We sell kitchen equipment to smallholders and home bakers, who want to grind their own dry maize and other grain without electricity.
We need a hand-cranked grain mill that clamps to the edge of a kitchen table.

1. Volume: 50,000 mills a year.
2. Cost: no more than 60 US dollars each, complete and packed.
3. Table: it must fit square-edged tables 15 to 45 mm thick, with the underside clear for 80 mm in from the edge. No drilling, and no marks on the table top.
4. Abuse: if the mill jams, a strong adult will put 150 N on the handle. Nothing may break and the mill must stay where it is.
5. Effort: no more than 60 N at the handle in steady grinding.
6. Output: at least 0.25 kg of coarse maize meal a minute at 50 turns a minute.
7. Fineness: it takes whole dry maize kernels, up to 12 mm long, and makes anything from cracked pieces of about 2 mm to fine meal of about 0.1 mm. The user sets this by hand, and the setting must hold while grinding.
8. Filling: at least 1.2 litres of grain at a time.
9. Catching the meal: customers use their own bowls. A bowl 60 mm high must stand on the table under the outlet.
10. Height: no part, handle included, may rise more than 370 mm above the table at any point of the turn, so that people can work it standing at an ordinary table.
11. Mass: no more than 3.4 kg, since it is put away after use.
12. Cleaning: it comes apart for washing without tools. It will be washed wet and often, so it must resist rust, and whatever touches grain must be fit for food. No paint.

**Design reasoning**

## What the brief works out to

Places along the shaft are given as X, from the hopper's axis toward the crank.

- **Steady torque.** I estimate 4 to 10 N·m for maize, to be tested. At 60 N that needs a radius of 167 mm or more. I take 200 mm: 10 / 0.2 = 50 N.
- **Jam.** 150 N × 0.2 m = 30 N·m in the shaft.
- **Setting screw forced by hand.** 2.4 N·m on an M8 thread gives 2.4 / (0.2 × 0.008) = 1,500 N against shut discs.
- **Clamp.** 6 N·m on an M10 screw gives 6 / (0.2 × 0.010) = 3,000 N.

## The main choices

| Choice | Taken | Rejected | Why it loses |
|---|---|---|---|
| Grinding | two upright toothed discs | bonded stones | they glaze with oily grain, and 12 mm kernels need cracking first |
| Disc support | bearings on both sides | disc overhung on the rear bearing | 0.15 mm play in a 15 mm bearing swings a 92 mm disc by 0.9 mm |
| Fineness | one central screw | the yoke's two side bolts | a 0.5 mm difference over 140 mm leaves the gap 0.3 mm uneven |
| Hopper | narrow and tall | 180 mm wide, 47 mm deep | it pushes the crank 23 mm further out |
| Body | cast iron | cast aluminium | lighter, but it wears against a dry shaft and darkens in alkaline washing; the mass forces it all the same, see the weak spots |

## Getting a 12 mm kernel between two discs

Each disc is 92 mm across. Outside 74 mm the face is flat; inside, it is dished 2.5 mm toward the eye. With the discs shut, the dishes still leave 5 mm, and about 10 mm where the deep inner furrows face each other. Fifteen coarse furrows crack the kernels, 45 cut them, and two rings of 90 fine teeth make and shed the meal. Both discs have the same skew, so their furrows cross like scissors when face to face.

The auger has a 41 mm flight with a 22 mm lead on a 19 mm root. The ring holds 10.4 cm² × 2.2 cm, less a flight about 8 mm thick on average, so some 14 cm³ a turn. At 60% full, 0.75 g/cm³ and 50 turns, that is about 0.3 kg a minute.

## Keeping the discs parallel

A yoke bolted across the front carries the auger's nose. The two bearings span about 150 mm, so 0.15 mm of play moves the disc's edges by 0.05 mm each way. An overhung bearing would have to be 150 mm long to match that. Two dowels centre the yoke; its bolt holes need not.

Screwing the M8 screw in pushes a ball in the auger's nose and closes the gap, 1.25 mm a turn; a twelfth of a turn is 0.1 mm. A wing locknut holds it. In work the grain presses the disc back, and the thrust returns through castle nut, shaft, ball, screw and yoke. A disc spring under the nut clamps the disc with 3 to 4.5 kN, at least twice the 1,500 N, so the disc stays on its shoulder.

## Hopper, crank and bowl

The hopper's rim reaches X 67 and sets the crank's plane. A finger on the rim needs 25 mm beside the passing eye, so the hub and eye begin at X 93; at X 71 the eye would clear the rim by only about 5 mm at the coarsest setting. The tall hopper costs no height, since its top at 305 mm lies below the top of the handle's swing. The shaft is 118 mm above the table, which leaves 69 mm under the 97 mm flange for the bowl.

## Staying on the table

The clamp screw stands 22 mm in from the table's edge. Pushed sideways at the top of its turn, the handle tips the mill with 150 N × 318 mm = 48 N·m; the 96 mm foot resists with 3,000 N × 48 mm = 144 N·m. Pushed down, it tips outward with 150 × 153 = 23 N·m against 3,000 × 17.5 = 52 N·m.

The clamp frame is a tee, wide on its stretched inner side. 3,000 N at 29 mm from its centroid gives about 65 MPa there, a third of the 200 MPa at which common grey iron breaks. The 5 mm inside corners raise it; by how much has to be worked out before release. The yoke sees 750 N × 57 mm on a section 22 × 12 mm with a sunk panel, about 115 MPa, and the crank about 70 MPa with shocks. Those two and the auger are ductile iron, whose common grades yield at about 250 MPa.

## Materials and processes at 50,000 a year

| Piece | Material | Process | What it asks of the shape |
|---|---|---|---|
| Body | grey iron, tinned | sand cast round one core, machined, edges brushed | draft, 4 mm barrel wall, stock on fitting faces |
| Auger | ductile iron, tinned | sand cast with flight, turned, milled | sloping flanks that leave the sand |
| Yoke, crank | ductile iron, tinned | sand cast flat, machined, broached | draft from the middle plane |
| Discs | stainless 420 | investment cast with teeth, hardened, ground | open furrows, flat band to grind |
| Hopper | stainless 304, 0.5 mm | deep drawn, polished, rim curled | generous radii, no undercut before the dimples |
| Fineness and clamp screws | steel C10C, zinc plated | rolled thread, bent eye | wire at the pitch diameter |
| Crank screw | steel C10C, zinc plated | drop forged, turned | collar in one piece with the eye |
| Grip pin | steel C10C, zinc plated | headed, riveted | soft tail |
| Swivel pad | steel S355, zinc plated | blanked, dished, pierced | one thickness |
| Grip | beech, varnished | turned | round section |
| Boot | NBR rubber | moulded | lips small enough to strip |

The cost aim decides two of these: throat, barrel, leg and clamp frame are one casting, and the discs' 240 furrows each are cast, not cut.

Machining leaves square edges on the body's flange and ears, and hands meet them at every wash. An abrasive brush therefore breaks them by 0.3 mm before tinning. So fine a break is a note on the drawing; the model leaves it out.

Bought to standard sizes: disc screws, disc spring, castle nut, split pin, 9 mm ball, dowels, cup-head bolts and wing nuts.

## Order of assembly

1. Stretch the boot over the foot. Run in the clamp screw and rivet its tip in the pad.
2. Screw the fixed disc to the flange.
3. Press the ball into the auger; add turning disc, spring, nut and split pin. Slide the auger in from the disc end.
4. Press the dowels into the yoke, grease the ball with food-grade grease, fit the yoke and tighten its wing nuts.
5. Fit the fineness screw with its locknut.
6. Rivet pin and grip to the crank; fit the crank and its screw.
7. Set the hopper on its collar and twist it 30° to lock.

## Check against the brief

| Need | Verdict |
|---|---|
| 1 Volume | served by patterns, moulds and press tools; no piece is hand-fitted |
| 2 Cost | not costed: pieces, assembly and packing must be added up before release; the one-piece body, cast teeth and standard hardware serve it |
| 3 Table | size met: 0 to 52 mm thick; the clamp's bow sweeps 72 mm in from the edge; rubber on the top, though whether black NBR stains varnish is to be tested |
| 4 Jam | tipping and crank are met by the sums above; the jam's thrust on the yoke, the clamp frame's corners and the auger's flats under 30 N·m have to be worked out; slipping round on the table, and the strength of leg, foot, grip pin and teeth, to be tested |
| 5 Effort | to be tested; 50 N at 10 N·m |
| 6 Output | to be tested; the auger moves about 0.3 kg a minute |
| 7 Fineness | gap 0 to 2.5 mm, locked; the fine end to be tested |
| 8 Filling | met: 1.5 litres to the brim |
| 9 Bowl | met: 69 mm |
| 10 Height | met: 332 mm at the grip |
| 11 Mass | **missed**: about 4.4 kg estimated |
| 12 Cleaning | **missed**: hopper, crank, yoke and auger come off by hand, but taking the discs off needs tools; rust where the tin or zinc wears off is to be tested; grain touches only tin and stainless steel, and the tin must be certified fit for food; no paint, but the buyer must say whether the grip's varnish counts as such |

Weak spots, all still open:

- The mass is the price of iron. To reach 3.4 kg the body must be cast in aluminium, with a bush for the shaft: about 2 kg × (1 − 2.7 / 7.2) = 1.25 kg less, which leaves 3.15 kg. The clamp frame's strength, a finish that stands alkaline washing, and the mass with bush and new fastenings then have to be worked out.
- The discs come off only with tools. Both must get fastenings that a hand can undo; how these hold the turning disc against 1,500 N, and the fixed one against the jam's 30 N·m, has to be worked out.
- At a 0.1 mm gap, bearing play may let the discs' rims brush on one side. Less play is no cure yet: after tinning, the tightest shaft keeps only 0.08 mm. The tin on the bearings must first be held to a closer thickness, and the play worked out anew.
- Meal leaves all round the open rim, so the bowl should be wider than the discs. If trials show meal falling beside it, the rim needs a guard.
- At full clamp force the pad presses about 9 MPa on the table's underside and can dent softwood. Either the pad gets a wider rim, or the buyer agrees to dents there; that question is not answered yet.

The model below has neither the aluminium body nor the new disc fastenings yet. Both hold up its release, since both are needs of the brief.

design.py (build123d, millimetres) builds the pieces and their assembly, and ends with product, the parts list, where each made piece names the folder of its shop programs. Part 1 of 2:

FILE: design.py
"""Hand-cranked plate mill for corn, clamped to the edge of a table."""
from math import acos, atan2, cos, degrees, pi, radians, sin, sqrt, tan

from build123d import *

# Places along the shaft are X, from the hopper's axis; heights are Z, from the shaft.
SHAFT_HEIGHT = 274.5  # above the clamp screw's bow
DRAFT, BLEND, CHAMFER = 2, 3, 0.8  # on the castings: degrees, inside corners, lead-ins
STOCK, REAM, GRIND = 1.5, 0.3, 0.3  # metal left for cutting, reaming and grinding

# Body
WALL, BARREL_D, BARREL_END, BARREL_R = 4, 50, 30, 18
BOSS_D, BOSS_START, BOSS_END = 25, 37, 46
FLANGE_D, SEAT = 97, -58
LIP, RECESS_D = 3, 80  # the fixed disc's seat is sunk in the flange
BORE_D, BORE_END = BARREL_D - 2 * WALL, 22  # the barrel is bored where the flight runs
THRUST_FACE, THRUST_FACE_D, LEAD_IN = 31, 25, 1.5  # inner end of the bearing
THROAT = [(23, 0), (31.5, 22), (34.5, 34), (38.5, 43), (45.5, 48.5)]  # radius, height
LEDGE_D, LEDGE = 95, 52
COLLAR_D, COLLAR_H = 91.6, 14  # inside the hopper's neck
EAR_TIP, EAR_H, EAR_FRONT, EAR_BACK, EAR_PAD = 80, 26, SEAT + 4, SEAT + 9.5, 75  # the pad reaches under the wing nut
BOLT, BOLT_L, BOLT_Y, SLOT_W = 6, 30, 70, 6.8
DOWEL_D, DOWEL_L, DOWEL_IN, DOWEL_Y, DOWEL_SEAT, DOWEL_HOLE = 4, 10, 6, 57, 3.97, 4.1  # two dowels centre the yoke's bearing on the barrel
PAD_IN, NUT_FLAT_IN = FLANGE_D / 2 + 0.5, BOLT_Y - 7  # where the machined faces of the ears begin
TABLE = -118
TABLE_SET, TABLE_MAX = 25, 52  # the clamp's opening as set and at its widest
WEB_T, RIB_W, RIB_FRONT, LEG_BACK, SPINE_IN, SPINE_OUT = 15, 25, -7, 23.5, 24, 42
FOOT_X, FOOT_W, FOOT_L, FOOT_T, FOOT_RISE = 2, 38, 96, 4, 9
JAW_TOP, JAW_H, JAW_D = -179, 16, 22
FENCE_W, FENCE_T, FENCE_R = 36, 8, 5  # rib round the inside of the clamp frame; it lies against the table's edge

DISC_D, FIXED_T, RIM_T, CONE_T, HUB_D, HUB_T, HUB_FLARE = 92, 8, 4.5, 8.5, 32, 10.5, 2.5
BAND_D, EYE_D, DISH, HUB_SEAT, HUB_SEAT_D = 74, 43, 2.5, 2, 26
# Rings of furrows: their ends as radius and depth under the face, the run of the cutting and the back flank, the skew in degrees, the root's radius
BREAKERS = dict(count=15, inner=(18, 3.7), outer=(32, 1.6), flanks=(0.3, 2.2), skew=18, root=0.6)  # seize and crack whole kernels
CUTTERS = dict(count=45, inner=(28, 1.9), outer=(36.5, 1.2), flanks=(0.3, 1.6), skew=8, root=0.5)
TEETH = dict(count=90, inner=(34.5, 0.9), outer=(44, 0.3), flanks=(0.4, 1.7), skew=8)  # grow shallower toward the outlet
RIM_TEETH = dict(count=90, inner=(43.5, 0.1), outer=(46.5, 1.6), flanks=(0.9, 0.9), skew=0)  # shed the finished meal
SCREW, SCREW_L, SCREW_HEAD_D, SCREW_R, SCREW_SUNK, SCREW_HOLE, SINK_D = 5, 12, 11.2, 30, 2.5, 5.8, 12
SINK_DEEP = SCREW_SUNK - (SINK_D - SCREW_HEAD_D) / 2
SCREW_PLACES = [(SCREW_R * sin(radians(a)), -SCREW_R * cos(radians(a))) for a in (0, 120, 240)]
GAP, GAP_MAX = 2, 2.5  # set coarse, for the first pass; the screw closes it until the discs meet
RESERVE = 1  # further travel of the auger, for tolerances and wear
FIXED_FACE = SEAT - FIXED_T
TURNING_FACE = FIXED_FACE - GAP

# Yoke, from the face of its feet
YOKE_H, YOKE_IN, YOKE_OUT, YOKE_FOOT = 22, 52.5, 60, 6
BAR_IN, BAR_END, BAR_MID, YOKE_END, YOKE_BOSS_D = -36, -43.5, -49.5, -65, 19
PANEL_Y, PANEL_L, PANEL_H, PANEL_DEEP = 34, 45, 16, 2
BAR_PAD, NOSE_D, NOSE_REAMED, NOSE_DEEP, NOSE_LEAD_IN = -35.5, 12, 15, 17, 0.7  # bearing of the auger's nose
SQUARE, SPOT_D = 6.8, 16  # for the bolt's neck and head

# Crank and grip
CRANK_X, CRANK_T, CRANK_R, CRANK_HUB_D, CRANK_EYE_D = 93, 17, 200, 29, 22  # leaves 25 mm for a finger between the eye and the hopper's rim
ARM = [(8, 9, 11, 19), (43, 2, 11, 20), (80, 4, 11, 19), (113, 10, 10, 17), (150, 13.5, 10, 15), (175, 11.5, 10, 14), (196, 7.5, 11, 14)]  # height, offset, thick, wide
GRIP = [(10.5, 0), (9.9, 11), (11.2, 36), (12.5, 73), (7.5, 89)]  # radius, length
GRIP_L, GRIP_BORE, GRIP_PLAY = GRIP[-1][1], 11.5, 1
PIN_HEAD_D, PIN_HEAD_H, RIVET_D, RIVET_H, DOME_RIM = 14.5, 3, 12.5, 3, 0.8
PIN_D, TAIL_D, PIN_CONE = 11, 9, 60  # riveting draws the pin's cone into its seat and swells the tail to fill the eye
PIN_CONE_L = (PIN_D - TAIL_D) / 2 / tan(radians(PIN_CONE / 2))

# Auger
SHAFT_D, PLAY = 18, 0.2  # the play leaves room for the tin
CRANK_DRIVE, DISC_DRIVE = dict(d=16, flats=12, play=0.12), dict(d=20, flats=16.5, play=0.3)  # sockets with two flats, broached and cast
ROOT_D, FLIGHT_D, LEAD, HALF_TURNS, FLIGHT_START, CREST, FLIGHT_ROOT = 19, BORE_D - 1, 22, 7, -61, 3, 17.5
SHOULDER, SHOULDER_D, SHOULDER_T = THRUST_FACE - GAP - RESERVE, 23, 3  # keeps kernels from the bearing
DISC_SHOULDER, HUB_BACK = TURNING_FACE - HUB_SEAT, TURNING_FACE - HUB_T  # the nut clamps the turning disc between these
DRIVE_END, RUN_OUT = HUB_BACK + 0.7, 1.2  # the flats end inside the hub, and the thread under the washer
SHAFT_END = CRANK_X + CRANK_T - 3  # short of the crank screw's collar, so that this clamps the hub
END_THREAD, END_HOLE = 14, 18
DISC_NUT, NUT_FLATS, NUT_HEX_H, NUT_H, CROWN_D, CROWN_SLOT = dict(d=16, pitch=1.5), 24, 7, 12, 22, 4.5  # DIN 937
WASHER_D, WASHER_BORE, WASHER_T = 31.5, 16.3, 1.8  # DIN 2093 A: it still clamps with 3 kN when the nut is eased to the next slot
NUT_X = HUB_BACK - WASHER_T
COTTER_D, COTTER_WIRE = 4, 3.7  # the split pin locks the nut
COTTER_X = NUT_X - NUT_HEX_H - CROWN_SLOT / 2
BALL_D, BALL_X = 9, -105.5  # thrust bearing between the shaft and the fineness screw
POCKET_D, POCKET_L, POCKET_DRILL, POCKET_POINT = 8.97, 4, 8.8, 118  # the ball is pressed past its equator into the nose, down on the drill's cone
POCKET_TIP, POCKET_CONE = BALL_X + BALL_D / 2 / sin(radians(POCKET_POINT / 2)), POCKET_DRILL / 2 / tan(radians(POCKET_POINT / 2))
NOSE_SHOULDER, NOSE_END = SEAT + BAR_PAD + GAP_MAX - GAP, BALL_X - POCKET_L / 2

# Hopper
SHEET, NECK_D, NECK_H, NECK_R, SHELF_SLOPE, BOWL_D, BOWL_R = 0.5, 93, 18, 2, 18, 124, 19
MOUTH_D, MOUTH_R, HOPPER_H, RIM_D, CURL_R = 127, 2, 135, 134, 1.25
# Its bayonet, which opens anticlockwise: two dimples in the neck wedge under falling grooves in the collar and draw it down on the ledge
DIMPLES, DIMPLE_Z, DIMPLE_R, DIMPLE_H = (160, 340), 7, 3, 1.2  # degrees round the neck
GROOVE_W, GROOVE_DEEP, GROOVE_FLARE, GROOVE_LEAD, NOTCH_D, TWIST, OVERRUN = 6, 1.4, 0.2, 12, 20, 30, 20
GROOVE_TOP = LEDGE + DIMPLE_Z + sqrt(DIMPLE_R**2 - (DIMPLE_R - DIMPLE_H + (NECK_D - COLLAR_D) / 2 - SHEET) ** 2)
NOTCH_FLOOR, GROOVE_FALL = GROOVE_TOP - GROOVE_FLARE - GROOVE_W + GROOVE_LEAD * TWIST / 360, GROOVE_LEAD * (TWIST + OVERRUN) / 360
NOTCH_R, NOTCH_UNDER = (COLLAR_D + NOTCH_D) / 2 - GROOVE_DEEP - 0.1, 0.5

# Boot
BOOT_WALL, BOOT_H, BOOT_LIP, LIP_W, LIP_PITCH, BOOT_OPEN = 3, 10.5, 4.5, 6, 16, 84
SOLE = TABLE + BOOT_WALL

# Wire screws: thread, pitch, wire at the pitch diameter, threaded and straight length; the eye's flare, bend radius, side, closing angle and free end
FINENESS = dict(d=8, pitch=1.25, wire=7.14, thread=36, shank=37, flare=35, radius=8, side=18, close=29, end=14)  # 9/32 inch wire; the eye stays just open
CLAMP = dict(d=10, pitch=1.5, wire=9, thread=76.5, shank=77.5, flare=60, radius=10, side=41, close=58, end=37)  # a bow 100 wide, for the whole hand
# The crank screw is forged, with a collar under its eye
CRANK_SCREW = dict(d=6, pitch=1, wire=5.4, thread=12, shank=13, flare=30, radius=8)
CAP_D, CAP_T, CAP_RISE, CAP_SEAT_D, CAP_SUNK = 20, 2, 3.5, 21, 1.5  # the collar, and its seat in the crank's hub
PAD_D, PAD_T, PAD_H, PAD_FLOOR_D, PAD_HOLE = 38, 3, 8, 17, 6.4
TIP_D, TIP_L, TIP_HEAD_D, TIP_HEAD_H = 6, 3.5, 8.5, 1.5  # riveted tip of the clamp screw
TIP_BLANK = TIP_L + 3  # its length before riveting
PAD_Z = TABLE - TABLE_SET - PAD_H

# Bought parts
WING = [(0.7, 0.05), (1.9, 0.8), (2.55, 1.8), (2, 2.5), (1.1, 2.5), (0.7, 1.3)]  # a standard nut's wing in thread diameters
BOLT_HEAD_D, BOLT_HEAD_H, BOLT_NECK, BOLT_NECK_H = 14, 3.4, 6.4, 3

STANDING = (Align.CENTER, Align.CENTER, Align.MIN)
HANGING = (Align.CENTER, Align.CENTER, Align.MAX)


def rod(d, start, end, y=0, z=0):
    """A cylinder along X."""
    return Solid.make_cylinder(d / 2, end - start, Plane.YZ.shift_origin((0, y, z)).offset(start))


def corners_at(sketch, *places):
    """The corners of a sketch that lie at these X."""
    return [v for v in sketch.vertices() if any(abs(v.X - x) < 1e-6 for x in places)]


def foot_plan(grow=0):
    """The foot seen from above, with draft toward both ends."""
    with BuildSketch(mode=Mode.PRIVATE) as plan:
        Trapezoid(FOOT_W + 2 * grow, FOOT_L / 2 + grow, 88.5, align=(Align.CENTER, Align.MIN))
        fillet(plan.vertices().group_by(Axis.Y)[-1], 2 + grow)
        mirror(about=Plane.XZ)
    return plan.sketch


def foot():
    """The plate that stands on the table; it thins toward both ends."""
    with BuildPart() as plate:
        with BuildSketch(Plane(origin=(FOOT_X, 0, SOLE))):
            add(foot_plan())
        extrude(amount=2 * FOOT_RISE)
        with BuildSketch(Plane.YZ.shift_origin((0, 0, SOLE))):
            with BuildLine():
                end = FOOT_L / 2 + 1
                sole = Polyline((-end, FOOT_T + 1), (-end, 1), (0, 0), (end, 1), (end, FOOT_T + 1))
                ThreePointArc(sole @ 0, (0, FOOT_RISE), sole @ 1)
            make_face()
        extrude(amount=FOOT_W, both=True, mode=Mode.INTERSECT)
    return plate.part


def stand():
    """Leg, foot and clamp frame."""
    jaw = JAW_TOP - JAW_H
    with BuildPart() as frame:
        # the leg, a tee with its rib in front
        with BuildSketch(Plane.XY.offset(SOLE + 3)) as tee:
            Polygon((RIB_FRONT, 0), (17, 0), (17, WEB_T / 2), (6, WEB_T / 2), (3, RIB_W / 2), (RIB_FRONT + 4.5, RIB_W / 2), align=None)
            mirror(about=Plane.XZ)
            fillet(corners_at(tee, RIB_FRONT, 6), BLEND + 1)
            fillet(corners_at(tee, RIB_FRONT + 4.5, 3, 17), 2.5)
        extrude(amount=-SOLE - 20)
        add(foot())
        fillet(frame.edges(Select.NEW), BLEND)
        # one web runs from the barrel round the table's edge
        upper, lower, sunk = SOLE + 2, JAW_TOP - 2, 2
        with BuildPart() as plate:
            with BuildSketch(Plane.XZ) as web:
                Polygon((0, -15), (0, upper + sunk), (SPINE_IN + sunk, upper + sunk), (SPINE_IN + sunk, lower - sunk), (FOOT_X, lower - sunk), (FOOT_X, jaw + 2),
                        (SPINE_OUT, jaw - 8), (SPINE_OUT, TABLE + 24), (LEG_BACK, TABLE + 40), (LEG_BACK + 2, -15), align=None)
                fillet(corners_at(web, SPINE_OUT, LEG_BACK), 14)
                fillet(corners_at(web, SPINE_IN + sunk), FENCE_R + sunk)
            extrude(amount=WEB_T / 2, both=True, taper=2 * DRAFT)
            fillet(plate.faces().filter_by(Plane.XZ).edges(), 2)
            # a rib makes a tee of it, wide on the side that the screw stretches
            with BuildPart() as rib:
                with BuildSketch(Plane.XZ) as fence:
                    Polygon((FOOT_X + 4, upper), (SPINE_IN, upper), (SPINE_IN, lower), (FOOT_X + 4, lower), (FOOT_X + 4, lower - FENCE_T + 1), (SPINE_IN + FENCE_T, lower - FENCE_T - 1),
                            (SPINE_IN + FENCE_T, upper + FENCE_T - 2), (FOOT_X + 4, upper + FENCE_T - 2), align=None)
                    fillet(corners_at(fence, SPINE_IN), FENCE_R)
                    fillet(corners_at(fence, SPINE_IN + FENCE_T), FENCE_T)
                extrude(amount=FENCE_W / 2, both=True, taper=DRAFT)
                fillet(rib.faces().filter_by(Plane.XZ).edges(), 1.5)
            fillet([e for e in plate.edges(Select.NEW) if e.center().X > SPINE_IN], 2)
        # boss for the clamp screw
        with BuildSketch(Plane.XZ.shift_origin((FOOT_X, 0, jaw))) as boss:
            Polygon((0, -1), (JAW_D / 2, 0), (JAW_D / 2, JAW_H), (0, JAW_H + 1), align=None)
            fillet(corners_at(boss, JAW_D / 2), 1.5)
        revolve(axis=Axis((FOOT_X, 0, 0), (0, 0, 1)))
    return frame.part


def ear():
    """One ear of the flange, with a pad for the yoke."""
    with BuildPart() as lug:
        for front, back, high, reach in ((EAR_FRONT, EAR_BACK + 1, EAR_H, EAR_TIP), (SEAT - STOCK, EAR_BACK - 1, YOKE_H, EAR_PAD)):
            with BuildSketch(Plane.XZ.offset(reach)):
                with Locations(((front + back) / 2, 0)):
                    RectangleRounded(back - front, high, 1.5)
            extrude(amount=BORE_D / 2 - WALL - reach, taper=-DRAFT)
    return lug.part


def body_casting():
    """The outside of the body as it leaves the sand, parted on XZ."""
    front, top = SEAT - LIP - STOCK, LEDGE + COLLAR_H + STOCK
    with BuildPart() as casting:
        # flange, barrel and bearing boss
        with BuildSketch() as barrel:
            Polygon((front - 3, 0), (BOSS_END + 2, 0), (BOSS_END, BOSS_D / 2), (BOSS_START, BOSS_D / 2), (BARREL_END, BARREL_D / 2),
                    (SEAT + 9, BARREL_D / 2), (SEAT + 1, FLANGE_D / 2), (front, FLANGE_D / 2), align=None)
            fillet(corners_at(barrel, BARREL_END), BARREL_R)
            fillet(corners_at(barrel, SEAT + 9), 3)
            fillet(corners_at(barrel, SEAT + 1, BOSS_START, BOSS_END), 1.5)
        revolve(axis=Axis.X)
        # throat
        with BuildSketch(Plane.XZ):
            with BuildLine():
                Spline(*THROAT)
                Polyline(THROAT[-1], (LEDGE_D / 2, LEDGE - 2), (LEDGE_D / 2, top), (0, top + 3), (0, 0), THROAT[0])
            make_face()
        revolve(axis=Axis.Z)
        fillet(casting.edges(Select.NEW), 5)
        add(stand())
        fillet(casting.edges(Select.NEW), BLEND)
        add([ear(), ear().mirror(Plane.XZ)])
        fillet([e for e in casting.edges(Select.NEW) if e.center().X > EAR_BACK + 2], 2)
    return casting.part


def body_core(prints):
    """The passage through throat and barrel, running out past both mouths."""
    top, mouth = LEDGE + COLLAR_H + prints, COLLAR_D / 2 - WALL
    with BuildPart() as core:
        add(rod(BORE_D - 2 * STOCK, SEAT - prints, THRUST_FACE - STOCK))
        fillet(core.edges().sort_by(Axis.X)[-1], THRUST_FACE - STOCK - BORE_END + 1)
        with BuildSketch(Plane.XZ):
            with BuildLine():
                wall = Spline(*[(r - WALL, z + 2) for r, z in THROAT[:-1]], (mouth, LEDGE + 6), tangents=((0.4, 1), (0, 1)))
                Polyline(wall @ 1, (mouth, top), (0, top), (0, 2), wall @ 0)
            make_face()
        revolve(axis=Axis.Z)
    return core.part


def bayonet_groove():
    """The notch that lets a dimple in, on +X, and the groove that falls clockwise from it."""
    with BuildPart() as groove:
        with BuildLine():
            ramp = Helix(GROOVE_LEAD, GROOVE_FALL, COLLAR_D / 2, mode=Mode.PRIVATE)
            add(Location((0, 0, NOTCH_FLOOR), (180, 0, 0)) * ramp)
        with BuildSketch(Plane.XZ.shift_origin((COLLAR_D / 2, 0, NOTCH_FLOOR + GROOVE_W / 2))):
            floor, mouth = GROOVE_W / 2 + GROOVE_FLARE / 2, GROOVE_W / 2 + 1.5 * GROOVE_FLARE
            Polygon((-GROOVE_DEEP, -floor), (GROOVE_DEEP, -mouth), (GROOVE_DEEP, mouth), (-GROOVE_DEEP, floor), align=None)
        sweep(is_frenet=True)
        with Locations((NOTCH_R, 0, NOTCH_FLOOR - NOTCH_UNDER)):
            Cylinder(NOTCH_D / 2, COLLAR_H, align=STANDING)
        with Locations(Rot(Z=-TWIST - OVERRUN) * Pos(NOTCH_R, 0, NOTCH_FLOOR - GROOVE_FALL)):
            Cylinder(NOTCH_D / 2, GROOVE_W + GROOVE_FLARE / 2, align=STANDING)
    return groove.part


def make_body():
    with BuildPart() as body:
        add(body_casting())
        add(body_core(20), mode=Mode.SUBTRACT)
        # the disc's seat inside a lip, and the yoke's pads level with it
        split(bisect_by=Plane.YZ.offset(SEAT - LIP))
        with BuildSketch(Plane.YZ.offset(SEAT)):
            Rectangle(2 * EAR_TIP, 2 * EAR_H)
            Rectangle(2 * PAD_IN, 2 * EAR_H, mode=Mode.SUBTRACT)
            Circle(RECESS_D / 2)
        extrude(amount=-LIP, mode=Mode.SUBTRACT)
        # slots for the bolts
        with BuildSketch(Plane.YZ.offset(SEAT)):
            for side in (1, -1):
                SlotCenterPoint((side * EAR_TIP, 0), (side * BOLT_Y, 0), SLOT_W)
        extrude(amount=EAR_H, mode=Mode.SUBTRACT)
        # flats for the wing nuts
        with BuildSketch(Plane.YZ.offset(EAR_BACK)):
            Rectangle(3 * EAR_TIP, 2 * EAR_H)
            Rectangle(2 * NUT_FLAT_IN, 2 * EAR_H, mode=Mode.SUBTRACT)
        extrude(amount=2 * STOCK, mode=Mode.SUBTRACT)
        # barrel, bearing, dowels and disc screws
        add([rod(BORE_D, SEAT, BORE_END), rod(THRUST_FACE_D, 0, THRUST_FACE), rod(SHAFT_D, 0, CRANK_X)], mode=Mode.SUBTRACT)
        with Locations(Plane.YZ.offset(THRUST_FACE)):
            Cone(SHAFT_D / 2 + LEAD_IN, SHAFT_D / 2, LEAD_IN, align=STANDING, mode=Mode.SUBTRACT)
        add([rod(DOWEL_HOLE, SEAT, EAR_BACK + 2 * STOCK, y) for y in (DOWEL_Y, -DOWEL_Y)], mode=Mode.SUBTRACT)
        add([rod(SCREW, SEAT, SEAT + SCREW_L, y, z) for y, z in SCREW_PLACES], mode=Mode.SUBTRACT)
        # collar for the hopper
        split(bisect_by=Plane.XY.offset(LEDGE + COLLAR_H), keep=Keep.BOTTOM)
        with BuildSketch(Plane.XY.offset(LEDGE)):
            Circle(LEDGE_D)
            Circle(COLLAR_D / 2, mode=Mode.SUBTRACT)
        extrude(amount=COLLAR_H, mode=Mode.SUBTRACT)
        chamfer(body.faces().sort_by(Axis.Z)[-1].outer_wire().edges(), CHAMFER)
        add([bayonet_groove().rotate(Axis.Z, angle + TWIST) for angle in DIMPLES], mode=Mode.SUBTRACT)
        with Locations((FOOT_X, 0, JAW_TOP - JAW_H / 2)):
            Cylinder(CLAMP["d"] / 2, 2 * JAW_H, mode=Mode.SUBTRACT)
    return body.part


def hopper_line(inset, reach):
    """The drawn wall from the neck to a flat flange of that radius, inset from the outer skin."""
    neck, crown = NECK_D / 2 - inset, HOPPER_H - SHEET + inset
    shelf, rise = NECK_H + inset * tan(radians(45 - SHELF_SLOPE / 2)), (BOWL_D - NECK_D) / 2 * tan(radians(SHELF_SLOPE))
    with BuildLine(mode=Mode.PRIVATE) as wall:
        FilletPolyline((neck, 0), (neck, shelf), (BOWL_D / 2 - inset, shelf + rise), (MOUTH_D / 2 - inset, crown), (reach, crown),
                       radius=[NECK_R + inset, BOWL_R - inset, MOUTH_R + inset])
    return wall.wire()


def hopper_shell(reach):
    with BuildPart() as shell:
        with BuildSketch(Plane.XZ):
            with BuildLine():
                add([hopper_line(0, reach), hopper_line(SHEET, reach)])
                Line((NECK_D / 2 - SHEET, 0), (NECK_D / 2, 0))
                Line((reach, HOPPER_H - SHEET), (reach, HOPPER_H))
            make_face()
        revolve(axis=Axis.Z)
    return shell.part

def make_hopper():
    with BuildPart() as hopper:
        add(hopper_shell(RIM_D / 2 - CURL_R))
        # the rim is curled under by three quarters of a turn, so that no hand meets the cut edge
        with BuildSketch(Plane.XZ):
            with Locations((RIM_D / 2 - CURL_R, HOPPER_H - CURL_R)):
                Circle(CURL_R)
                Circle(CURL_R - SHEET, mode=Mode.SUBTRACT)
                Rectangle(2 * CURL_R, 2 * CURL_R, align=(Align.MAX, Align.MIN), mode=Mode.SUBTRACT)
        revolve(axis=Axis.Z)
        centres = [Rot(Z=angle) * Pos(NECK_D / 2 - SHEET - DIMPLE_H + DIMPLE_R, 0, DIMPLE_Z) for angle in DIMPLES]
        with BuildPart():
            with Locations(*centres):
                Sphere(DIMPLE_R)
            Cylinder((NECK_D - SHEET) / 2, NECK_H, align=STANDING, mode=Mode.INTERSECT)
        with Locations(*centres):
            Sphere(DIMPLE_R - SHEET, mode=Mode.SUBTRACT)
    return hopper.part


def drive(sizes, shaft=False):
    """A round with two flats: the socket, or the shaft that goes in it."""
    less = sizes["play"] * shaft
    with BuildSketch(mode=Mode.PRIVATE) as section:
        Circle((sizes["d"] - less) / 2)
        Rectangle(2 * sizes["d"], sizes["flats"] - less, mode=Mode.INTERSECT)
    return section.sketch

def flight():
    """The left-hand flight as cast, in half turns. Its lead pauses at the parting plane XY, so that it leaves the sand."""
    with BuildPart() as half:
        for angle in range(0, 181, 15):
            x = FLIGHT_START + LEAD * (angle / 360 - sin(radians(2 * angle)) / (4 * pi))
            with BuildSketch(Plane.XY.rotated((-angle, 0, 0))):
                with BuildLine():
                    front, back = (TangentArc((x + side * CREST / 2, FLIGHT_D / 2 + STOCK), (x + side * FLIGHT_ROOT / 2, ROOT_D / 2 - 0.5), tangent=(side * 0.25, -1)) for side in (-1, 1))
                    Line(front @ 0, back @ 0)
                    Line(front @ 1, back @ 1)
                make_face()
        loft()
    return [Location((k * LEAD / 2, 0, 0), (180 * k, 0, 0)) * half.part for k in range(HALF_TURNS)]


def make_auger():
    nose, thread, journal, root, collar = (NOSE_D - PLAY) / 2, DISC_NUT["d"] / 2, (SHAFT_D - PLAY) / 2, ROOT_D / 2, HUB_SEAT_D / 2
    with BuildPart() as auger:
        # the ball's pocket, nose, thread, the disc's shoulder, root, rear shoulder and journal
        with BuildSketch():
            Polygon((NOSE_END, POCKET_DRILL / 2), (NOSE_END, nose - CHAMFER), (NOSE_END + CHAMFER, nose), (NOSE_SHOULDER, nose), (NOSE_SHOULDER, thread - CHAMFER),
                    (NOSE_SHOULDER + CHAMFER, thread), (DISC_SHOULDER, thread), (DISC_SHOULDER, collar), (DISC_SHOULDER + SHOULDER_T, collar),
                    (DISC_SHOULDER + SHOULDER_T + collar - root, root), (SHOULDER - SHOULDER_T - 2, root), (SHOULDER - SHOULDER_T, SHOULDER_D / 2), (SHOULDER, SHOULDER_D / 2),
                    (SHOULDER, journal), (CRANK_X, journal), (CRANK_X, 0), (POCKET_TIP, 0), (POCKET_TIP - POCKET_CONE, POCKET_DRILL / 2), align=None)
        revolve(axis=Axis.X)
        add(rod(POCKET_D, NOSE_END, NOSE_END + POCKET_L), mode=Mode.SUBTRACT)
        extrude(Plane.YZ.offset(DRIVE_END) * drive(DISC_DRIVE, shaft=True), DISC_SHOULDER - DRIVE_END)
        extrude(Plane.YZ.offset(CRANK_X) * drive(CRANK_DRIVE, shaft=True), SHAFT_END - CRANK_X)
        chamfer(auger.edges().group_by(Axis.X)[-1].filter_by(GeomType.CIRCLE), CHAMFER)
        add(flight())
        add(rod(FLIGHT_D, NOSE_END - 1, SHAFT_END + 1), mode=Mode.INTERSECT)
        with Locations((COTTER_X, 0, 0)):
            Hole(COTTER_D / 2)
        add(rod(CRANK_SCREW["d"], SHAFT_END - END_THREAD, SHAFT_END), mode=Mode.SUBTRACT)
        add(rod(CRANK_SCREW["d"] - CRANK_SCREW["pitch"], SHAFT_END - END_HOLE, SHAFT_END), mode=Mode.SUBTRACT)
    return auger.part


def dish(radius):
    """How far a disc's face lies under its flat band."""
    return DISH * min(max((BAND_D - 2 * radius) / (BAND_D - EYE_D), 0), 1)


def furrows(count, inner, outer, flanks, skew, root=0):
    """A ring of saw-tooth furrows, for a face that looks up from Z = 0. The steep flank bites, and sweeps the grain outward."""
    start, end = (Vector(radius, 0, -dish(radius) - depth) for radius, depth in (inner, outer))
    way, high = end.rotate(Axis.Z, skew) - start, 2 * GRIND - min(start.Z, end.Z)
    with BuildPart() as vee:
        with BuildSketch(Plane(start, x_dir=(0, 1, 0), z_dir=(1, 0, 0))) as section:
            Polygon((0, 0), (flanks[0] * high, high), (-flanks[1] * high, high), align=None)
            if root:
                fillet(corners_at(section, 0), root)
        extrude(amount=way.length, dir=way.normalized())
    return [vee.part.rotate(Axis.Z, 360 * k / count) for k in range(count)]


def disc_casting(back, inside_corner, grind):
    """A dished and toothed disc, face up; back is its section from the dish's inner edge round to the rim."""
    with BuildPart() as disc:
        with BuildSketch(Plane.XZ) as section:
            Polygon(*back, (DISC_D / 2, -RIM_T), (DISC_D / 2 - 0.3, grind), (BAND_D / 2 + grind * (BAND_D - EYE_D) / 2 / DISH, grind), (EYE_D / 2, -DISH), align=None)
            fillet(corners_at(section, inside_corner), BLEND)
        revolve(axis=Axis.Z)
        for ring in (BREAKERS, CUTTERS, TEETH, RIM_TEETH):
            for k in range(3):
                add(furrows(**ring)[k::3], mode=Mode.SUBTRACT)
    return disc.part


def make_fixed_disc(grind=0):
    back, step = -FIXED_T - grind, RECESS_D / 2 - 2
    with BuildPart() as disc:
        add(disc_casting([(EYE_D / 2 - 0.1, back), (step - 1, back), (step, -RIM_T)], step, grind))
        with Locations(*[(x, y, -SINK_DEEP) for x, y in SCREW_PLACES]):
            CounterSinkHole(SCREW_HOLE / 2, SINK_D / 2, counter_sink_angle=90)
    return disc.part


def make_turning_disc(grind=0):
    seat, back, root = grind - HUB_SEAT, -HUB_T - grind, HUB_D / 2 + HUB_FLARE
    with BuildPart() as disc:
        add(disc_casting([(HUB_SEAT_D / 2 + 1, -DISH), (HUB_SEAT_D / 2, seat), (0, seat), (0, back), (HUB_D / 2, back), (root, -CONE_T), (DISC_D / 2 - 1, -RIM_T - 0.7)], root, grind))
        extrude(drive(DISC_DRIVE), back, mode=Mode.SUBTRACT)
    return disc.part


def yoke_casting():
    """The yoke as it leaves the sand, parted on XY."""
    with BuildPart() as casting:
        with BuildSketch() as plan:
            Polygon((BAR_MID, 0), (BAR_IN, 0), (BAR_IN, YOKE_IN), (STOCK, YOKE_IN), (STOCK, EAR_TIP), (-YOKE_FOOT - 1, EAR_TIP),
                    (-YOKE_FOOT - 1, YOKE_OUT), (BAR_END, YOKE_OUT), align=None)
            fillet([v for v in plan.vertices() if v.Y > 0 and v.X < 0], 2.5)
            mirror(about=Plane.XZ)
        extrude(amount=YOKE_H / 2, both=True, taper=DRAFT)
        fillet([e for e in casting.edges() if abs(e.center().Z) > YOKE_H / 2 - 0.01], 1)
        # boss for the fineness screw, flared into the bar
        with BuildSketch() as boss:
            Polygon((YOKE_END - STOCK - 1, 0), (BAR_PAD + STOCK + 1, 0), (BAR_PAD + STOCK, YOKE_BOSS_D / 2), (BAR_MID + 2, YOKE_H / 2 - 0.3),
                    (BAR_MID - 2, YOKE_BOSS_D / 2), (YOKE_END - STOCK, YOKE_BOSS_D / 2 - 1), align=None)
            fillet(corners_at(boss, BAR_MID - 2), 4 * BLEND)
        revolve(axis=Axis.X)
    return casting.part


def yoke_panels():
    """The sunk panels in the front of the yoke's bar."""
    lean = degrees(atan2(BAR_END - BAR_MID, YOKE_OUT))
    with BuildPart() as panels:
        with BuildSketch(Plane(Location((BAR_MID, 0, 0), (0, 0, -lean)) * Plane.YZ.offset(-1).location)):
            with Locations((PANEL_Y, 0)):
                RectangleRounded(PANEL_L + 2, PANEL_H + 2, 5)
        extrude(amount=PANEL_DEEP + 1, taper=40)
        mirror(about=Plane.XZ)
    return panels.part


def make_yoke():
    with BuildPart() as yoke:
        add(yoke_casting())
        add(yoke_panels(), mode=Mode.SUBTRACT)
        split(bisect_by=Plane.YZ, keep=Keep.BOTTOM)
        split(bisect_by=Plane.YZ.offset(YOKE_END))
        add([rod(2 * YOKE_BOSS_D, BAR_PAD, 0), rod(NOSE_D, BAR_PAD - NOSE_REAMED, 0)], mode=Mode.SUBTRACT)
        add([rod(NOSE_D - REAM, BAR_PAD - NOSE_DEEP, 0), rod(FINENESS["d"], YOKE_END, 0)], mode=Mode.SUBTRACT)
        with Locations(Plane.YZ.offset(BAR_PAD)):
            Cone(NOSE_D / 2, NOSE_D / 2 + NOSE_LEAD_IN, NOSE_LEAD_IN, align=HANGING, mode=Mode.SUBTRACT)
        add([rod(DOWEL_SEAT, -DOWEL_IN - 0.5, 0, y) for y in (DOWEL_Y, -DOWEL_Y)], mode=Mode.SUBTRACT)
        with BuildSketch(Plane.YZ):
            with GridLocations(2 * BOLT_Y, 0, 2, 1):
                Rectangle(SQUARE, SQUARE)
        extrude(amount=-YOKE_FOOT, mode=Mode.SUBTRACT)
        add([rod(SPOT_D, BAR_END, -YOKE_FOOT, y) for y in (BOLT_Y, -BOLT_Y)], mode=Mode.SUBTRACT)
    return yoke.part


def crank_casting():
    """The crank as it leaves the sand, parted on XZ."""
    with BuildPart() as casting:
        for z, x, thick, wide in ARM:
            with BuildSketch(Plane.XY.offset(z)):
                with Locations((x, 0)):
                    Ellipse(thick / 2, wide / 2)
        loft()
        for z, d in ((0, CRANK_HUB_D), (CRANK_R, CRANK_EYE_D)):
            with BuildSketch(Plane.XY.offset(z)):
                Polygon((-STOCK - 1, 0), (CRANK_T + STOCK + 1, 0), (CRANK_T + STOCK, d / 2 - 2.5), (CRANK_T - 1, d / 2), (1, d / 2), (-STOCK, d / 2 - 2.5), align=None)
            revolve(axis=Axis((0, 0, z), (1, 0, 0)))
            fillet(casting.edges(Select.NEW), 1.5)
    return casting.part


def make_crank():
    with BuildPart() as crank:
        add(crank_casting())
        for z, d in ((0, CRANK_HUB_D), (CRANK_R, CRANK_EYE_D)):
            add([rod(d, -5, 0, 0, z), rod(d, CRANK_T, CRANK_T + 5, 0, z)], mode=Mode.SUBTRACT)
        extrude(Plane.YZ * drive(CRANK_DRIVE), CRANK_T, mode=Mode.SUBTRACT)
        add([rod(CAP_SEAT_D, CRANK_T - CAP_SUNK, CRANK_T), rod(TAIL_D, 0, CRANK_T, 0, CRANK_R)], mode=Mode.SUBTRACT)
        with Locations(Plane.YZ.shift_origin((0, 0, CRANK_R)).offset(CRANK_T)):
            Cone(TAIL_D / 2, PIN_D / 2, PIN_CONE_L, align=HANGING, mode=Mode.SUBTRACT)
    return crank.part


def grip_outline():
    """Tangent arcs from the crank outward."""
    with BuildLine(mode=Mode.PRIVATE) as outline:
        way = (0, 1)
        for start, end in zip(GRIP, GRIP[1:]):
            way = TangentArc(start, end, tangent=way) % 1
    return outline.wire()


def make_grip():
    with BuildPart() as grip:
        with BuildSketch(Plane.XZ):
            with BuildLine():
                add(grip_outline())
                Polyline(GRIP[-1], (GRIP_BORE / 2, GRIP_L), (GRIP_BORE / 2, 0), GRIP[0])
            make_face()
        revolve(axis=Axis.Z)
    return grip.part


def dome(d, high):
    """A round head that stands on Z = 0."""
    with BuildPart() as head:
        with BuildSketch(Plane.XZ):
            with BuildLine():
                Polyline((0, high), (0, 0), (d / 2, 0), (d / 2, DOME_RIM))
                TangentArc((0, high), (d / 2, DOME_RIM), tangent=(1, 0))
            make_face()
        revolve(axis=Axis.Z)
    return head.part


def make_grip_pin():
    """Its cone begins at Z = 0; the tail is riveted over behind the crank."""
    with BuildPart() as pin:
        Cylinder(PIN_D / 2, GRIP_L + GRIP_PLAY, align=STANDING)
        Cone(TAIL_D / 2, PIN_D / 2, PIN_CONE_L, align=HANGING)
        Cylinder(TAIL_D / 2, CRANK_T, align=HANGING)
        with Locations((0, 0, GRIP_L + GRIP_PLAY)):
            add(dome(PIN_HEAD_D, PIN_HEAD_H))
        with Locations(Location((0, 0, -CRANK_T), (180, 0, 0))):
            add(dome(RIVET_D, RIVET_H))
    return pin.part


def eye_bends(flare, radius, side, close, end, **_):
    """The three bends of an eye, each with the straight after it."""
    a = radians(flare)
    back = 2 * (radius * (1 - 2 * cos(a)) + side * sin(a))
    return [(flare, side), (-90 - flare, round(back, 1)), (-90 - close, end)]


def eye_screw(sizes):
    """A wire screw along +X from its tip, with its eye bent in XY."""
    with BuildPart() as screw:
        with BuildLine():
            last = Line((0, 0), (sizes["shank"], 0))
            for angle, straight in eye_bends(**sizes):
                bend = JernArc(last @ 1, last % 1, sizes["radius"], angle)
                last = Line(bend @ 1, bend @ 1 + (bend % 1) * straight)
        with BuildSketch(Plane.YZ):
            Circle(sizes["wire"] / 2)
        sweep()
        add(rod(sizes["d"], 0, sizes["thread"]))
    return screw.part


def make_fineness_screw():
    return eye_screw(FINENESS)


def crank_screw_head():
    """Collar and closed eye, along +X from the face that bears on the crank."""
    flare, radius = CRANK_SCREW["flare"], CRANK_SCREW["radius"]
    with BuildPart() as head:
        with BuildLine():
            side = PolarLine((CAP_T - 0.5, 0), radius / tan(radians(flare)), flare)
            JernArc(side @ 1, side % 1, radius, -90 - flare)
        with BuildSketch(Plane(side @ 0, z_dir=side % 0)):
            Circle(CRANK_SCREW["wire"] / 2)
        sweep()
        split(bisect_by=Plane.XZ, keep=Keep.BOTTOM)
        mirror(about=Plane.XZ)
        with BuildSketch():
            Polygon((0, 0), (CAP_T + CAP_RISE, 0), (CAP_T, CAP_D / 2), (0, CAP_D / 2), align=None)
        revolve(axis=Axis.X)
    return head.part


def make_crank_screw():
    with BuildPart() as screw:
        add([crank_screw_head(), rod(CRANK_SCREW["d"], -CRANK_SCREW["shank"], 0)])
        chamfer(screw.edges().sort_by(Axis.X)[0], CHAMFER)
    return screw.part


def make_clamp_screw():
    """Its tip is turned down, and riveted over loosely in the pad."""
    with BuildPart() as screw:
        add(eye_screw(CLAMP))
        split(bisect_by=Plane.YZ.offset(TIP_BLANK))
        add([rod(TIP_D, TIP_BLANK - TIP_L, TIP_BLANK), rod(TIP_HEAD_D, TIP_BLANK - TIP_L - TIP_HEAD_H, TIP_BLANK - TIP_L)])
    return screw.part


def pad_line(lift):
    """The dished section of the swivel pad, from its axis to its rim."""
    with BuildLine(mode=Mode.PRIVATE) as section:
        floor, rise = PAD_FLOOR_D / 2 - lift * tan(pi / 8), PAD_H - PAD_T
        FilletPolyline((0, lift), (floor, lift), (floor + rise, rise + lift), (PAD_D / 2, rise + lift), radius=[3 * PAD_T - lift, 2 * PAD_T + lift])
    return section.wire()


def make_swivel_pad():
    with BuildPart() as pad:
        with BuildSketch(Plane.XZ):
            with BuildLine():
                add([pad_line(0), pad_line(PAD_T)])
                Line((0, 0), (0, PAD_T))
                Line((PAD_D / 2, PAD_H - PAD_T), (PAD_D / 2, PAD_H))
            make_face()
        revolve(axis=Axis.Z)
        Hole(PAD_HOLE / 2)
    return pad.part


def boot_outside():
    with BuildPart() as block:
        with BuildSketch():
            add(foot_plan(BOOT_WALL))
        extrude(amount=BOOT_H, taper=-2 * DRAFT)
        fillet(block.edges().group_by(Axis.Z)[-1], 0.8)
    return block.part


def make_boot():
    """A rubber tray round the foot, open toward the clamp frame; two lips at each end hook over it."""
    with BuildPart() as boot:
        add(boot_outside())
        with Locations((-FOOT_X, 0, -TABLE)):
            add(foot(), mode=Mode.SUBTRACT)
        with BuildSketch(Plane.XY.offset(BOOT_WALL + 1)):
            add(foot_plan())
            with GridLocations(LIP_PITCH, FOOT_L, 2, 2, align=(Align.MIN, Align.CENTER)):
                RectangleRounded(LIP_W, 2 * BOOT_LIP, 1, mode=Mode.SUBTRACT)
        extrude(amount=BOOT_H, mode=Mode.SUBTRACT)
        with Locations((FOOT_W / 2 + BOOT_WALL / 2, 0, 0)):
            Box(2 * BOOT_WALL, BOOT_OPEN, BOOT_H, align=STANDING, mode=Mode.SUBTRACT)
    return boot.part


def make_wing_nut(d):
    """DIN 315."""
    with BuildPart() as nut:
        Cone(d, 0.8 * d, 1.3 * d, align=STANDING)
        with BuildSketch(Plane.XZ) as wings:
            Polygon(*[(x * d, z * d) for x, z in WING], align=None)
            fillet([v for v in wings.vertices() if v.X > d], 0.4 * d)
            mirror(about=Plane.YZ)
        extrude(amount=0.2 * d, both=True)
        Hole(d / 2)
    return nut.part


def make_yoke_bolt():
    """ISO 8678 M6, cup head and square neck."""
    with BuildPart() as bolt:
        add(dome(BOLT_HEAD_D, BOLT_HEAD_H))
        Box(BOLT_NECK, BOLT_NECK, BOLT_NECK_H, align=HANGING)
        Cylinder(BOLT / 2, BOLT_L, align=HANGING)
        chamfer(bolt.edges().sort_by(Axis.Z)[0], 0.5)
    return bolt.part


def make_disc_screw():
    """ISO 10642 M5."""
    with BuildPart() as screw:
        Cone(SCREW / 2, SCREW_HEAD_D / 2, (SCREW_HEAD_D - SCREW) / 2, align=HANGING)
        Cylinder(SCREW / 2, SCREW_L, align=HANGING)
        with BuildSketch():
            RegularPolygon(1.5, 6, major_radius=False)
        extrude(amount=-2, mode=Mode.SUBTRACT)
    return screw.part


def make_spring_washer():
    """DIN 2093 A 31.5, as clamped."""
    with BuildPart() as washer:
        Cylinder(WASHER_D / 2, WASHER_T, align=STANDING)
        Hole(WASHER_BORE / 2)
    return washer.part


def make_disc_nut():
    """DIN 937 M16 x 1.5, a thin castle nut."""
    with BuildPart() as nut:
        Cylinder(NUT_FLATS / sqrt(3), NUT_HEX_H, align=STANDING)
        chamfer(nut.edges().filter_by(GeomType.CIRCLE), 1.5)
        with BuildSketch():
            RegularPolygon(NUT_FLATS / 2, 6, major_radius=False)
        extrude(amount=NUT_HEX_H, mode=Mode.INTERSECT)
        Cylinder(CROWN_D / 2, NUT_H, align=STANDING)
        Hole(DISC_NUT["d"] / 2)
        with BuildSketch(Plane.XY.offset(NUT_HEX_H)):
            for angle in (0, 60, 120):
                Rectangle(CROWN_SLOT, NUT_FLATS, rotation=angle)
        extrude(amount=NUT_H, mode=Mode.SUBTRACT)
    return nut.part


def make_dowel():
    """ISO 2338 4 x 10."""
    with BuildPart() as dowel:
        Cylinder(DOWEL_D / 2, DOWEL_L, align=STANDING)
        chamfer(dowel.edges().filter_by(GeomType.CIRCLE), DOWEL_D / 10)
    return dowel.part


def make_thrust_ball():
    with BuildPart() as ball:
        Sphere(BALL_D / 2)
    return ball.part


def make_split_pin():
    """ISO 1234 4 x 32 of half-round wire, its legs spread; the shaft's axis passes through the origin."""
    neck, eye, slit = 5, COTTER_WIRE / 2, 0.05
    flare = degrees(acos((neck + slit) / (neck + eye)))
    with BuildPart() as pin:
        with BuildLine():
            leg = Line((slit, CROWN_D / 2 - 1.5), (slit, 1.5 - CROWN_D / 2))
            spread = JernArc(leg @ 1, leg % 1, neck, 35)
            Line(spread @ 1, spread @ 1 + (spread % 1) * 10)
            shoulder = JernArc(leg @ 0, -(leg % 0), neck, -flare)
            JernArc(shoulder @ 1, shoulder % 1, eye, 90 + flare)
        with BuildSketch(Plane.XZ.shift_origin((slit, 0, 0))):
            Circle(COTTER_WIRE / 2)
            split(bisect_by=Plane.YZ)
        sweep()
        mirror(about=Plane.YZ)
    return pin.part


if __name__ == "__main__":
    def on_shaft(x, y=0, z=0, turn=0):
        """A place measured from the shaft, turned about it."""
        return Location((x, y, SHAFT_HEIGHT + z), (turn, 0, 0))

    def point(x, y=0, z=0):
        return [x, y, SHAFT_HEIGHT + z]

    def thread(sizes, male, start, end):
        return {"male": male, "d": sizes["d"], "pitch": sizes["pitch"], "from": start, "to": end}

    def threaded(sizes, tip=0):
        return {"threads": [thread(sizes, True, [tip, 0, 0], [tip + sizes["thread"], 0, 0])]}

    to_crank, to_yoke = Plane.YZ.location, Plane.YZ.rotated((0, 0, 180)).location  # where a piece's own Z points
    screw_tip, nut_face, crank_face = BALL_X - BALL_D / 2, SEAT + YOKE_END, CRANK_X + CRANK_T
    disc_screw, yoke_bolt, yoke_nut, dowel = make_disc_screw(), make_yoke_bolt(), make_wing_nut(BOLT), make_dowel()

    assembly = Compound(children=[
        on_shaft(0) * make_body(),  # Body-1
        on_shaft(0, 0, LEDGE) * make_hopper(),  # Hopper-1
        on_shaft(FOOT_X, 0, TABLE) * make_boot(),  # Boot-1
        on_shaft(FIXED_FACE) * to_yoke * make_fixed_disc(),  # Fixed disc-1
        *[on_shaft(FIXED_FACE + SCREW_SUNK, y, z) * to_yoke * disc_screw for y, z in SCREW_PLACES],  # Disc screw
        on_shaft(0) * make_auger(),  # Auger-1
        on_shaft(TURNING_FACE) * to_crank * make_turning_disc(),  # Turning disc-1
        on_shaft(HUB_BACK) * to_yoke * make_spring_washer(),  # Spring washer-1
        on_shaft(NUT_X) * to_yoke * make_disc_nut(),  # Disc nut-1
        on_shaft(COTTER_X) * to_crank * make_split_pin(),  # Split pin-1
        on_shaft(BALL_X) * make_thrust_ball(),  # Thrust ball-1
        on_shaft(SEAT) * make_yoke(),  # Yoke-1
        *[on_shaft(SEAT - DOWEL_IN, y) * to_crank * dowel for y in (-DOWEL_Y, DOWEL_Y)],  # Dowel
        *[on_shaft(SEAT - YOKE_FOOT, y) * to_yoke * yoke_bolt for y in (-BOLT_Y, BOLT_Y)],  # Yoke bolt
        *[on_shaft(EAR_BACK, y) * to_crank * yoke_nut for y in (-BOLT_Y, BOLT_Y)],  # Yoke wing nut
        on_shaft(screw_tip, turn=-90) * Rot(Z=180) * make_fineness_screw(),  # Fineness screw-1
        on_shaft(nut_face, turn=118) * to_yoke * make_wing_nut(FINENESS["d"]),  # Wing locknut-1
        on_shaft(CRANK_X) * make_crank(),  # Crank-1
        on_shaft(crank_face - CAP_SUNK, turn=-90) * make_crank_screw(),  # Crank screw-1
        on_shaft(crank_face, 0, CRANK_R) * to_crank * make_grip_pin(),  # Grip pin-1
        on_shaft(crank_face + GRIP_PLAY / 2, 0, CRANK_R) * to_crank * make_grip(),  # Grip-1
        on_shaft(FOOT_X, 0, PAD_Z + TIP_BLANK) * Rot(Y=90) * make_clamp_screw(),  # Clamp screw-1
        on_shaft(FOOT_X, 0, PAD_Z) * make_swivel_pad(),  # Swivel pad-1
    ])

    X, Z, BACK, DOWN = [1, 0, 0], [0, 0, 1], [-1, 0, 0], [0, 0, -1]
    per_mm = 360 / FINENESS["pitch"]
    screw_out, nut_back = FINENESS["thread"], 8  # the fineness screw leaves the yoke after 13 mm and is drawn clear; its locknut backs off toward the eye
    tinned, ductile = ({"material": iron, "finish": "tin"} for iron in ("cast iron", "ductile iron"))
    plated = {"material": "cold-heading steel C10C", "finish": "zinc steel"}
    hard = {"material": "stainless steel 420", "finish": "stainless steel"}
    flat, tooth_top = (CRANK_DRIVE["flats"] - CRANK_DRIVE["play"]) / 2, [DISC_D / 2 - 3, 0.8, 0]
    product = {
        "name": "Hand grain mill",
        "yearly": 50000,
        "pieces": {
            "Body": {"folder": "body", **tinned, "threads": [thread(CLAMP, False, [FOOT_X, 0, JAW_TOP - JAW_H], [FOOT_X, 0, JAW_TOP])]},
            "Hopper": {"folder": "hopper", "material": "stainless steel 304", "finish": "polished stainless steel"},
            "Boot": {"folder": "boot", "material": "rubber NBR", "finish": "black rubber"},
            "Fixed disc": {"folder": "fixed_disc", **hard},
            "Turning disc": {"folder": "turning_disc", **hard},
            "Auger": {"folder": "auger", **ductile,
                      "threads": [thread(CRANK_SCREW, False, [SHAFT_END, 0, 0], [SHAFT_END - END_THREAD, 0, 0]), thread(DISC_NUT, True, [NOSE_SHOULDER, 0, 0], [DRIVE_END - RUN_OUT, 0, 0])]},
            "Yoke": {"folder": "yoke", **ductile, "threads": [thread(FINENESS, False, [YOKE_END, 0, 0], [BAR_PAD - NOSE_DEEP, 0, 0])]},
            "Crank": {"folder": "crank", **ductile},
            "Grip": {"folder": "grip", "material": "beech", "finish": "beech"},
            "Grip pin": {"folder": "grip_pin", **plated, "set": True},
            "Fineness screw": {"folder": "fineness_screw", **plated, **threaded(FINENESS)},
            "Crank screw": {"folder": "crank_screw", **plated, **threaded(CRANK_SCREW, -CRANK_SCREW["shank"])},
            "Clamp screw": {"folder": "clamp_screw", **plated, **threaded(CLAMP), "set": True},
            "Swivel pad": {"folder": "swivel_pad", "material": "structural steel S355", "finish": "zinc steel"},
            "Disc screw": {"bought": "ISO10642 M5x12", "material": "stainless steel 304", "finish": "stainless steel"},
            "Spring washer": {"bought": "disc spring DIN 2093 A 31.5", "material": "stainless spring steel 301", "finish": "stainless steel", "grams": 8},
            "Disc nut": {"bought": "castle nut DIN 937 M16 x 1.5", "material": "stainless steel 304", "finish": "stainless steel", "grams": 20,
                         "threads": [thread(DISC_NUT, False, [0, 0, 0], [0, 0, NUT_H])]},
            "Dowel": {"bought": "ISO2338 4x10", "material": "stainless steel 304", "finish": "stainless steel"},
            "Split pin": {"bought": "split pin ISO 1234 4 x 32", "material": "stainless steel 304", "finish": "stainless steel", "grams": 3.5, "set": True},
            "Thrust ball": {"bought": f"BALL {BALL_D}", **hard},
            "Yoke bolt": {"bought": "cup head square neck bolt ISO 8678 M6 x 30", "material": "steel", "finish": "zinc steel", "grams": 9,
                          "threads": [{"male": True, "d": BOLT, "pitch": 1, "from": [0, 0, -12], "to": [0, 0, -BOLT_L]}]},
            "Yoke wing nut": {"bought": "DIN315 M6"},
            "Wing locknut": {"bought": "DIN315 M8"},
        },
        "bodies": {
            "frame": ["Body-1"],
            "rotor": ["Auger-1", "Turning disc-1", "Spring washer-1", "Disc nut-1", "Split pin-1", "Thrust ball-1", "Crank-1", "Crank screw-1", "Grip pin-1"],
            "grip": ["Grip-1"],
            "adjuster": ["Fineness screw-1"],
            "locknut": ["Wing locknut-1"],
            "clamp screw": ["Clamp screw-1"],
            "pad": ["Swivel pad-1"],
        },
        "joins": [["Boot-1", "Body-1", "snap"], ["Grip pin-1", "Crank-1", "stake"], ["Thrust ball-1", "Auger-1", "press"],
                  ["Dowel-1", "Yoke-1", "press"], ["Dowel-2", "Yoke-1", "press"]],
        "joints": [
            {"name": "crank", "type": "turn-slide", "on": "frame", "moves": "rotor", "at": point(BOSS_START), "axis": X, "range": [GAP - GAP_MAX, GAP], "holds_by": "load"},
            {"name": "grip", "type": "hinge", "on": "rotor", "moves": "grip", "at": point(crank_face + GRIP_L / 2, 0, CRANK_R), "axis": X},
            {"name": "fineness", "type": "screw", "on": "frame", "moves": "adjuster", "at": point(nut_face), "axis": X, "pitch": FINENESS["pitch"],
             "range": [-screw_out * per_mm, GAP * per_mm], "comes_out": True, "after": {"lock": -720}, "holds_by": ["Wing locknut-1", "Yoke-1"]},
            {"name": "lock", "type": "screw", "on": "adjuster", "moves": "locknut", "at": point(nut_face), "axis": X, "pitch": FINENESS["pitch"], "range": [-nut_back * per_mm, 0]},
            {"name": "clamp", "type": "screw", "on": "frame", "moves": "clamp screw", "at": point(FOOT_X, 0, JAW_TOP), "axis": Z, "pitch": CLAMP["pitch"],
             "range": [360 * (TABLE_SET - thick) / CLAMP["pitch"] for thick in (TABLE_MAX, 0)]},
            {"name": "swivel", "type": "hinge", "on": "clamp screw", "moves": "pad", "at": point(FOOT_X, 0, PAD_Z), "axis": Z},
        ],
        "followers": [{"joint": "crank.slide", "between": ["Thrust ball-1", "Fineness screw-1"], "pushed": True}],  # true of the empty mill; in work the grain presses the ball back against the screw
        "stops": [{"joint": "crank.slide", "at": GAP, "between": ["Turning disc-1", "Fixed disc-1"]},
                  {"joint": "crank.slide", "at": GAP - GAP_MAX, "between": ["Auger-1", "Yoke-1"]},
                  {"joint": "lock", "at": 0, "between": ["Wing locknut-1", "Yoke-1"]}],
        "order": [
            {"put": ["Body-1"]},
            {"put": ["Boot-1"], "from": DOWN, "travel": 15},
            {"put": ["Clamp screw-1"], "from": DOWN, "travel": 60},
            {"put": ["Swivel pad-1"], "from": Z, "travel": 10},
            {"put": ["Fixed disc-1"], "from": BACK, "travel": 30},
            {"put": ["Disc screw-1", "Disc screw-2", "Disc screw-3"], "from": BACK, "travel": 30},
            {"group": "auger", "steps": [
                {"put": ["Auger-1"]},
                {"put": ["Thrust ball-1"], "from": BACK, "travel": 20},
                {"put": ["Turning disc-1"], "from": BACK, "travel": 50},
                {"put": ["Spring washer-1"], "from": BACK, "travel": 35},
                {"put": ["Disc nut-1"], "from": BACK, "travel": 35},
                {"put": ["Split pin-1"], "from": Z, "travel": 70}]},
            {"put": ["@auger"], "from": BACK, "travel": 192},
            {"group": "yoke", "steps": [{"put": ["Yoke-1"]}, {"put": ["Dowel-1", "Dowel-2"], "from": X, "travel": 15}]},
            {"put": ["@yoke"], "from": BACK, "travel": 60},
            {"put": ["Yoke bolt-1", "Yoke bolt-2"], "from": BACK, "travel": 40},
            {"put": ["Yoke wing nut-1", "Yoke wing nut-2"], "from": X, "travel": 25},
            {"group": "adjuster", "steps": [{"put": ["Fineness screw-1"]}, {"put": ["Wing locknut-1"], "from": X, "travel": 40}]},
            {"put": ["@adjuster"], "from": BACK, "travel": 25},
            {"group": "crank", "steps": [
                {"put": ["Grip pin-1"]},
                {"put": ["Grip-1"], "from": BACK, "travel": 120},
                {"put": ["Crank-1"], "from": BACK, "travel": 30}]},
            {"put": ["@crank"], "from": X, "travel": 30},
            {"put": ["Crank screw-1"], "from": X, "travel": 25},
            {"put": ["Hopper-1"], "from": Z, "travel": 30, "turn": {"at": point(0), "axis": Z, "angle": TWIST}},
        ],
        "show": [
            {"move": {"clamp": 720, "swivel": -720, "lock": -720}, "seconds": 1.2},
            {"move": {"fineness": 450}, "seconds": 1},
            {"move": {"lock": -450}, "seconds": 0.6},
            {"move": {"crank.turn": -1080, "grip": 1080}, "seconds": 3.6, "steady": True},
        ],
        "stands": False,
        "mounted": ["Body-1"],  # it is held by its own clamp, between boot and pad, on a table that is left out
        "spec": {
            "grams": 3400,
            "work": [{"drive": "fineness", "by": "hand", "out": "crank.slide", "travel": GAP, "newtons": 600}],
            "loads": [{"joint": "crank.turn", "newton_metres": 10},
                      {"on": "Grip-1", "newtons": 150, "way": [0, 1, 0]},  # a hand's full force on a jammed mill
                      {"on": "Fineness screw-1", "newtons": 1500, "way": BACK, "at": point(screw_tip)},  # screwed hard against shut discs
                      {"on": "Swivel pad-1", "newtons": 3000, "way": DOWN}],  # the clamp, with 6 N m on its bow
        },
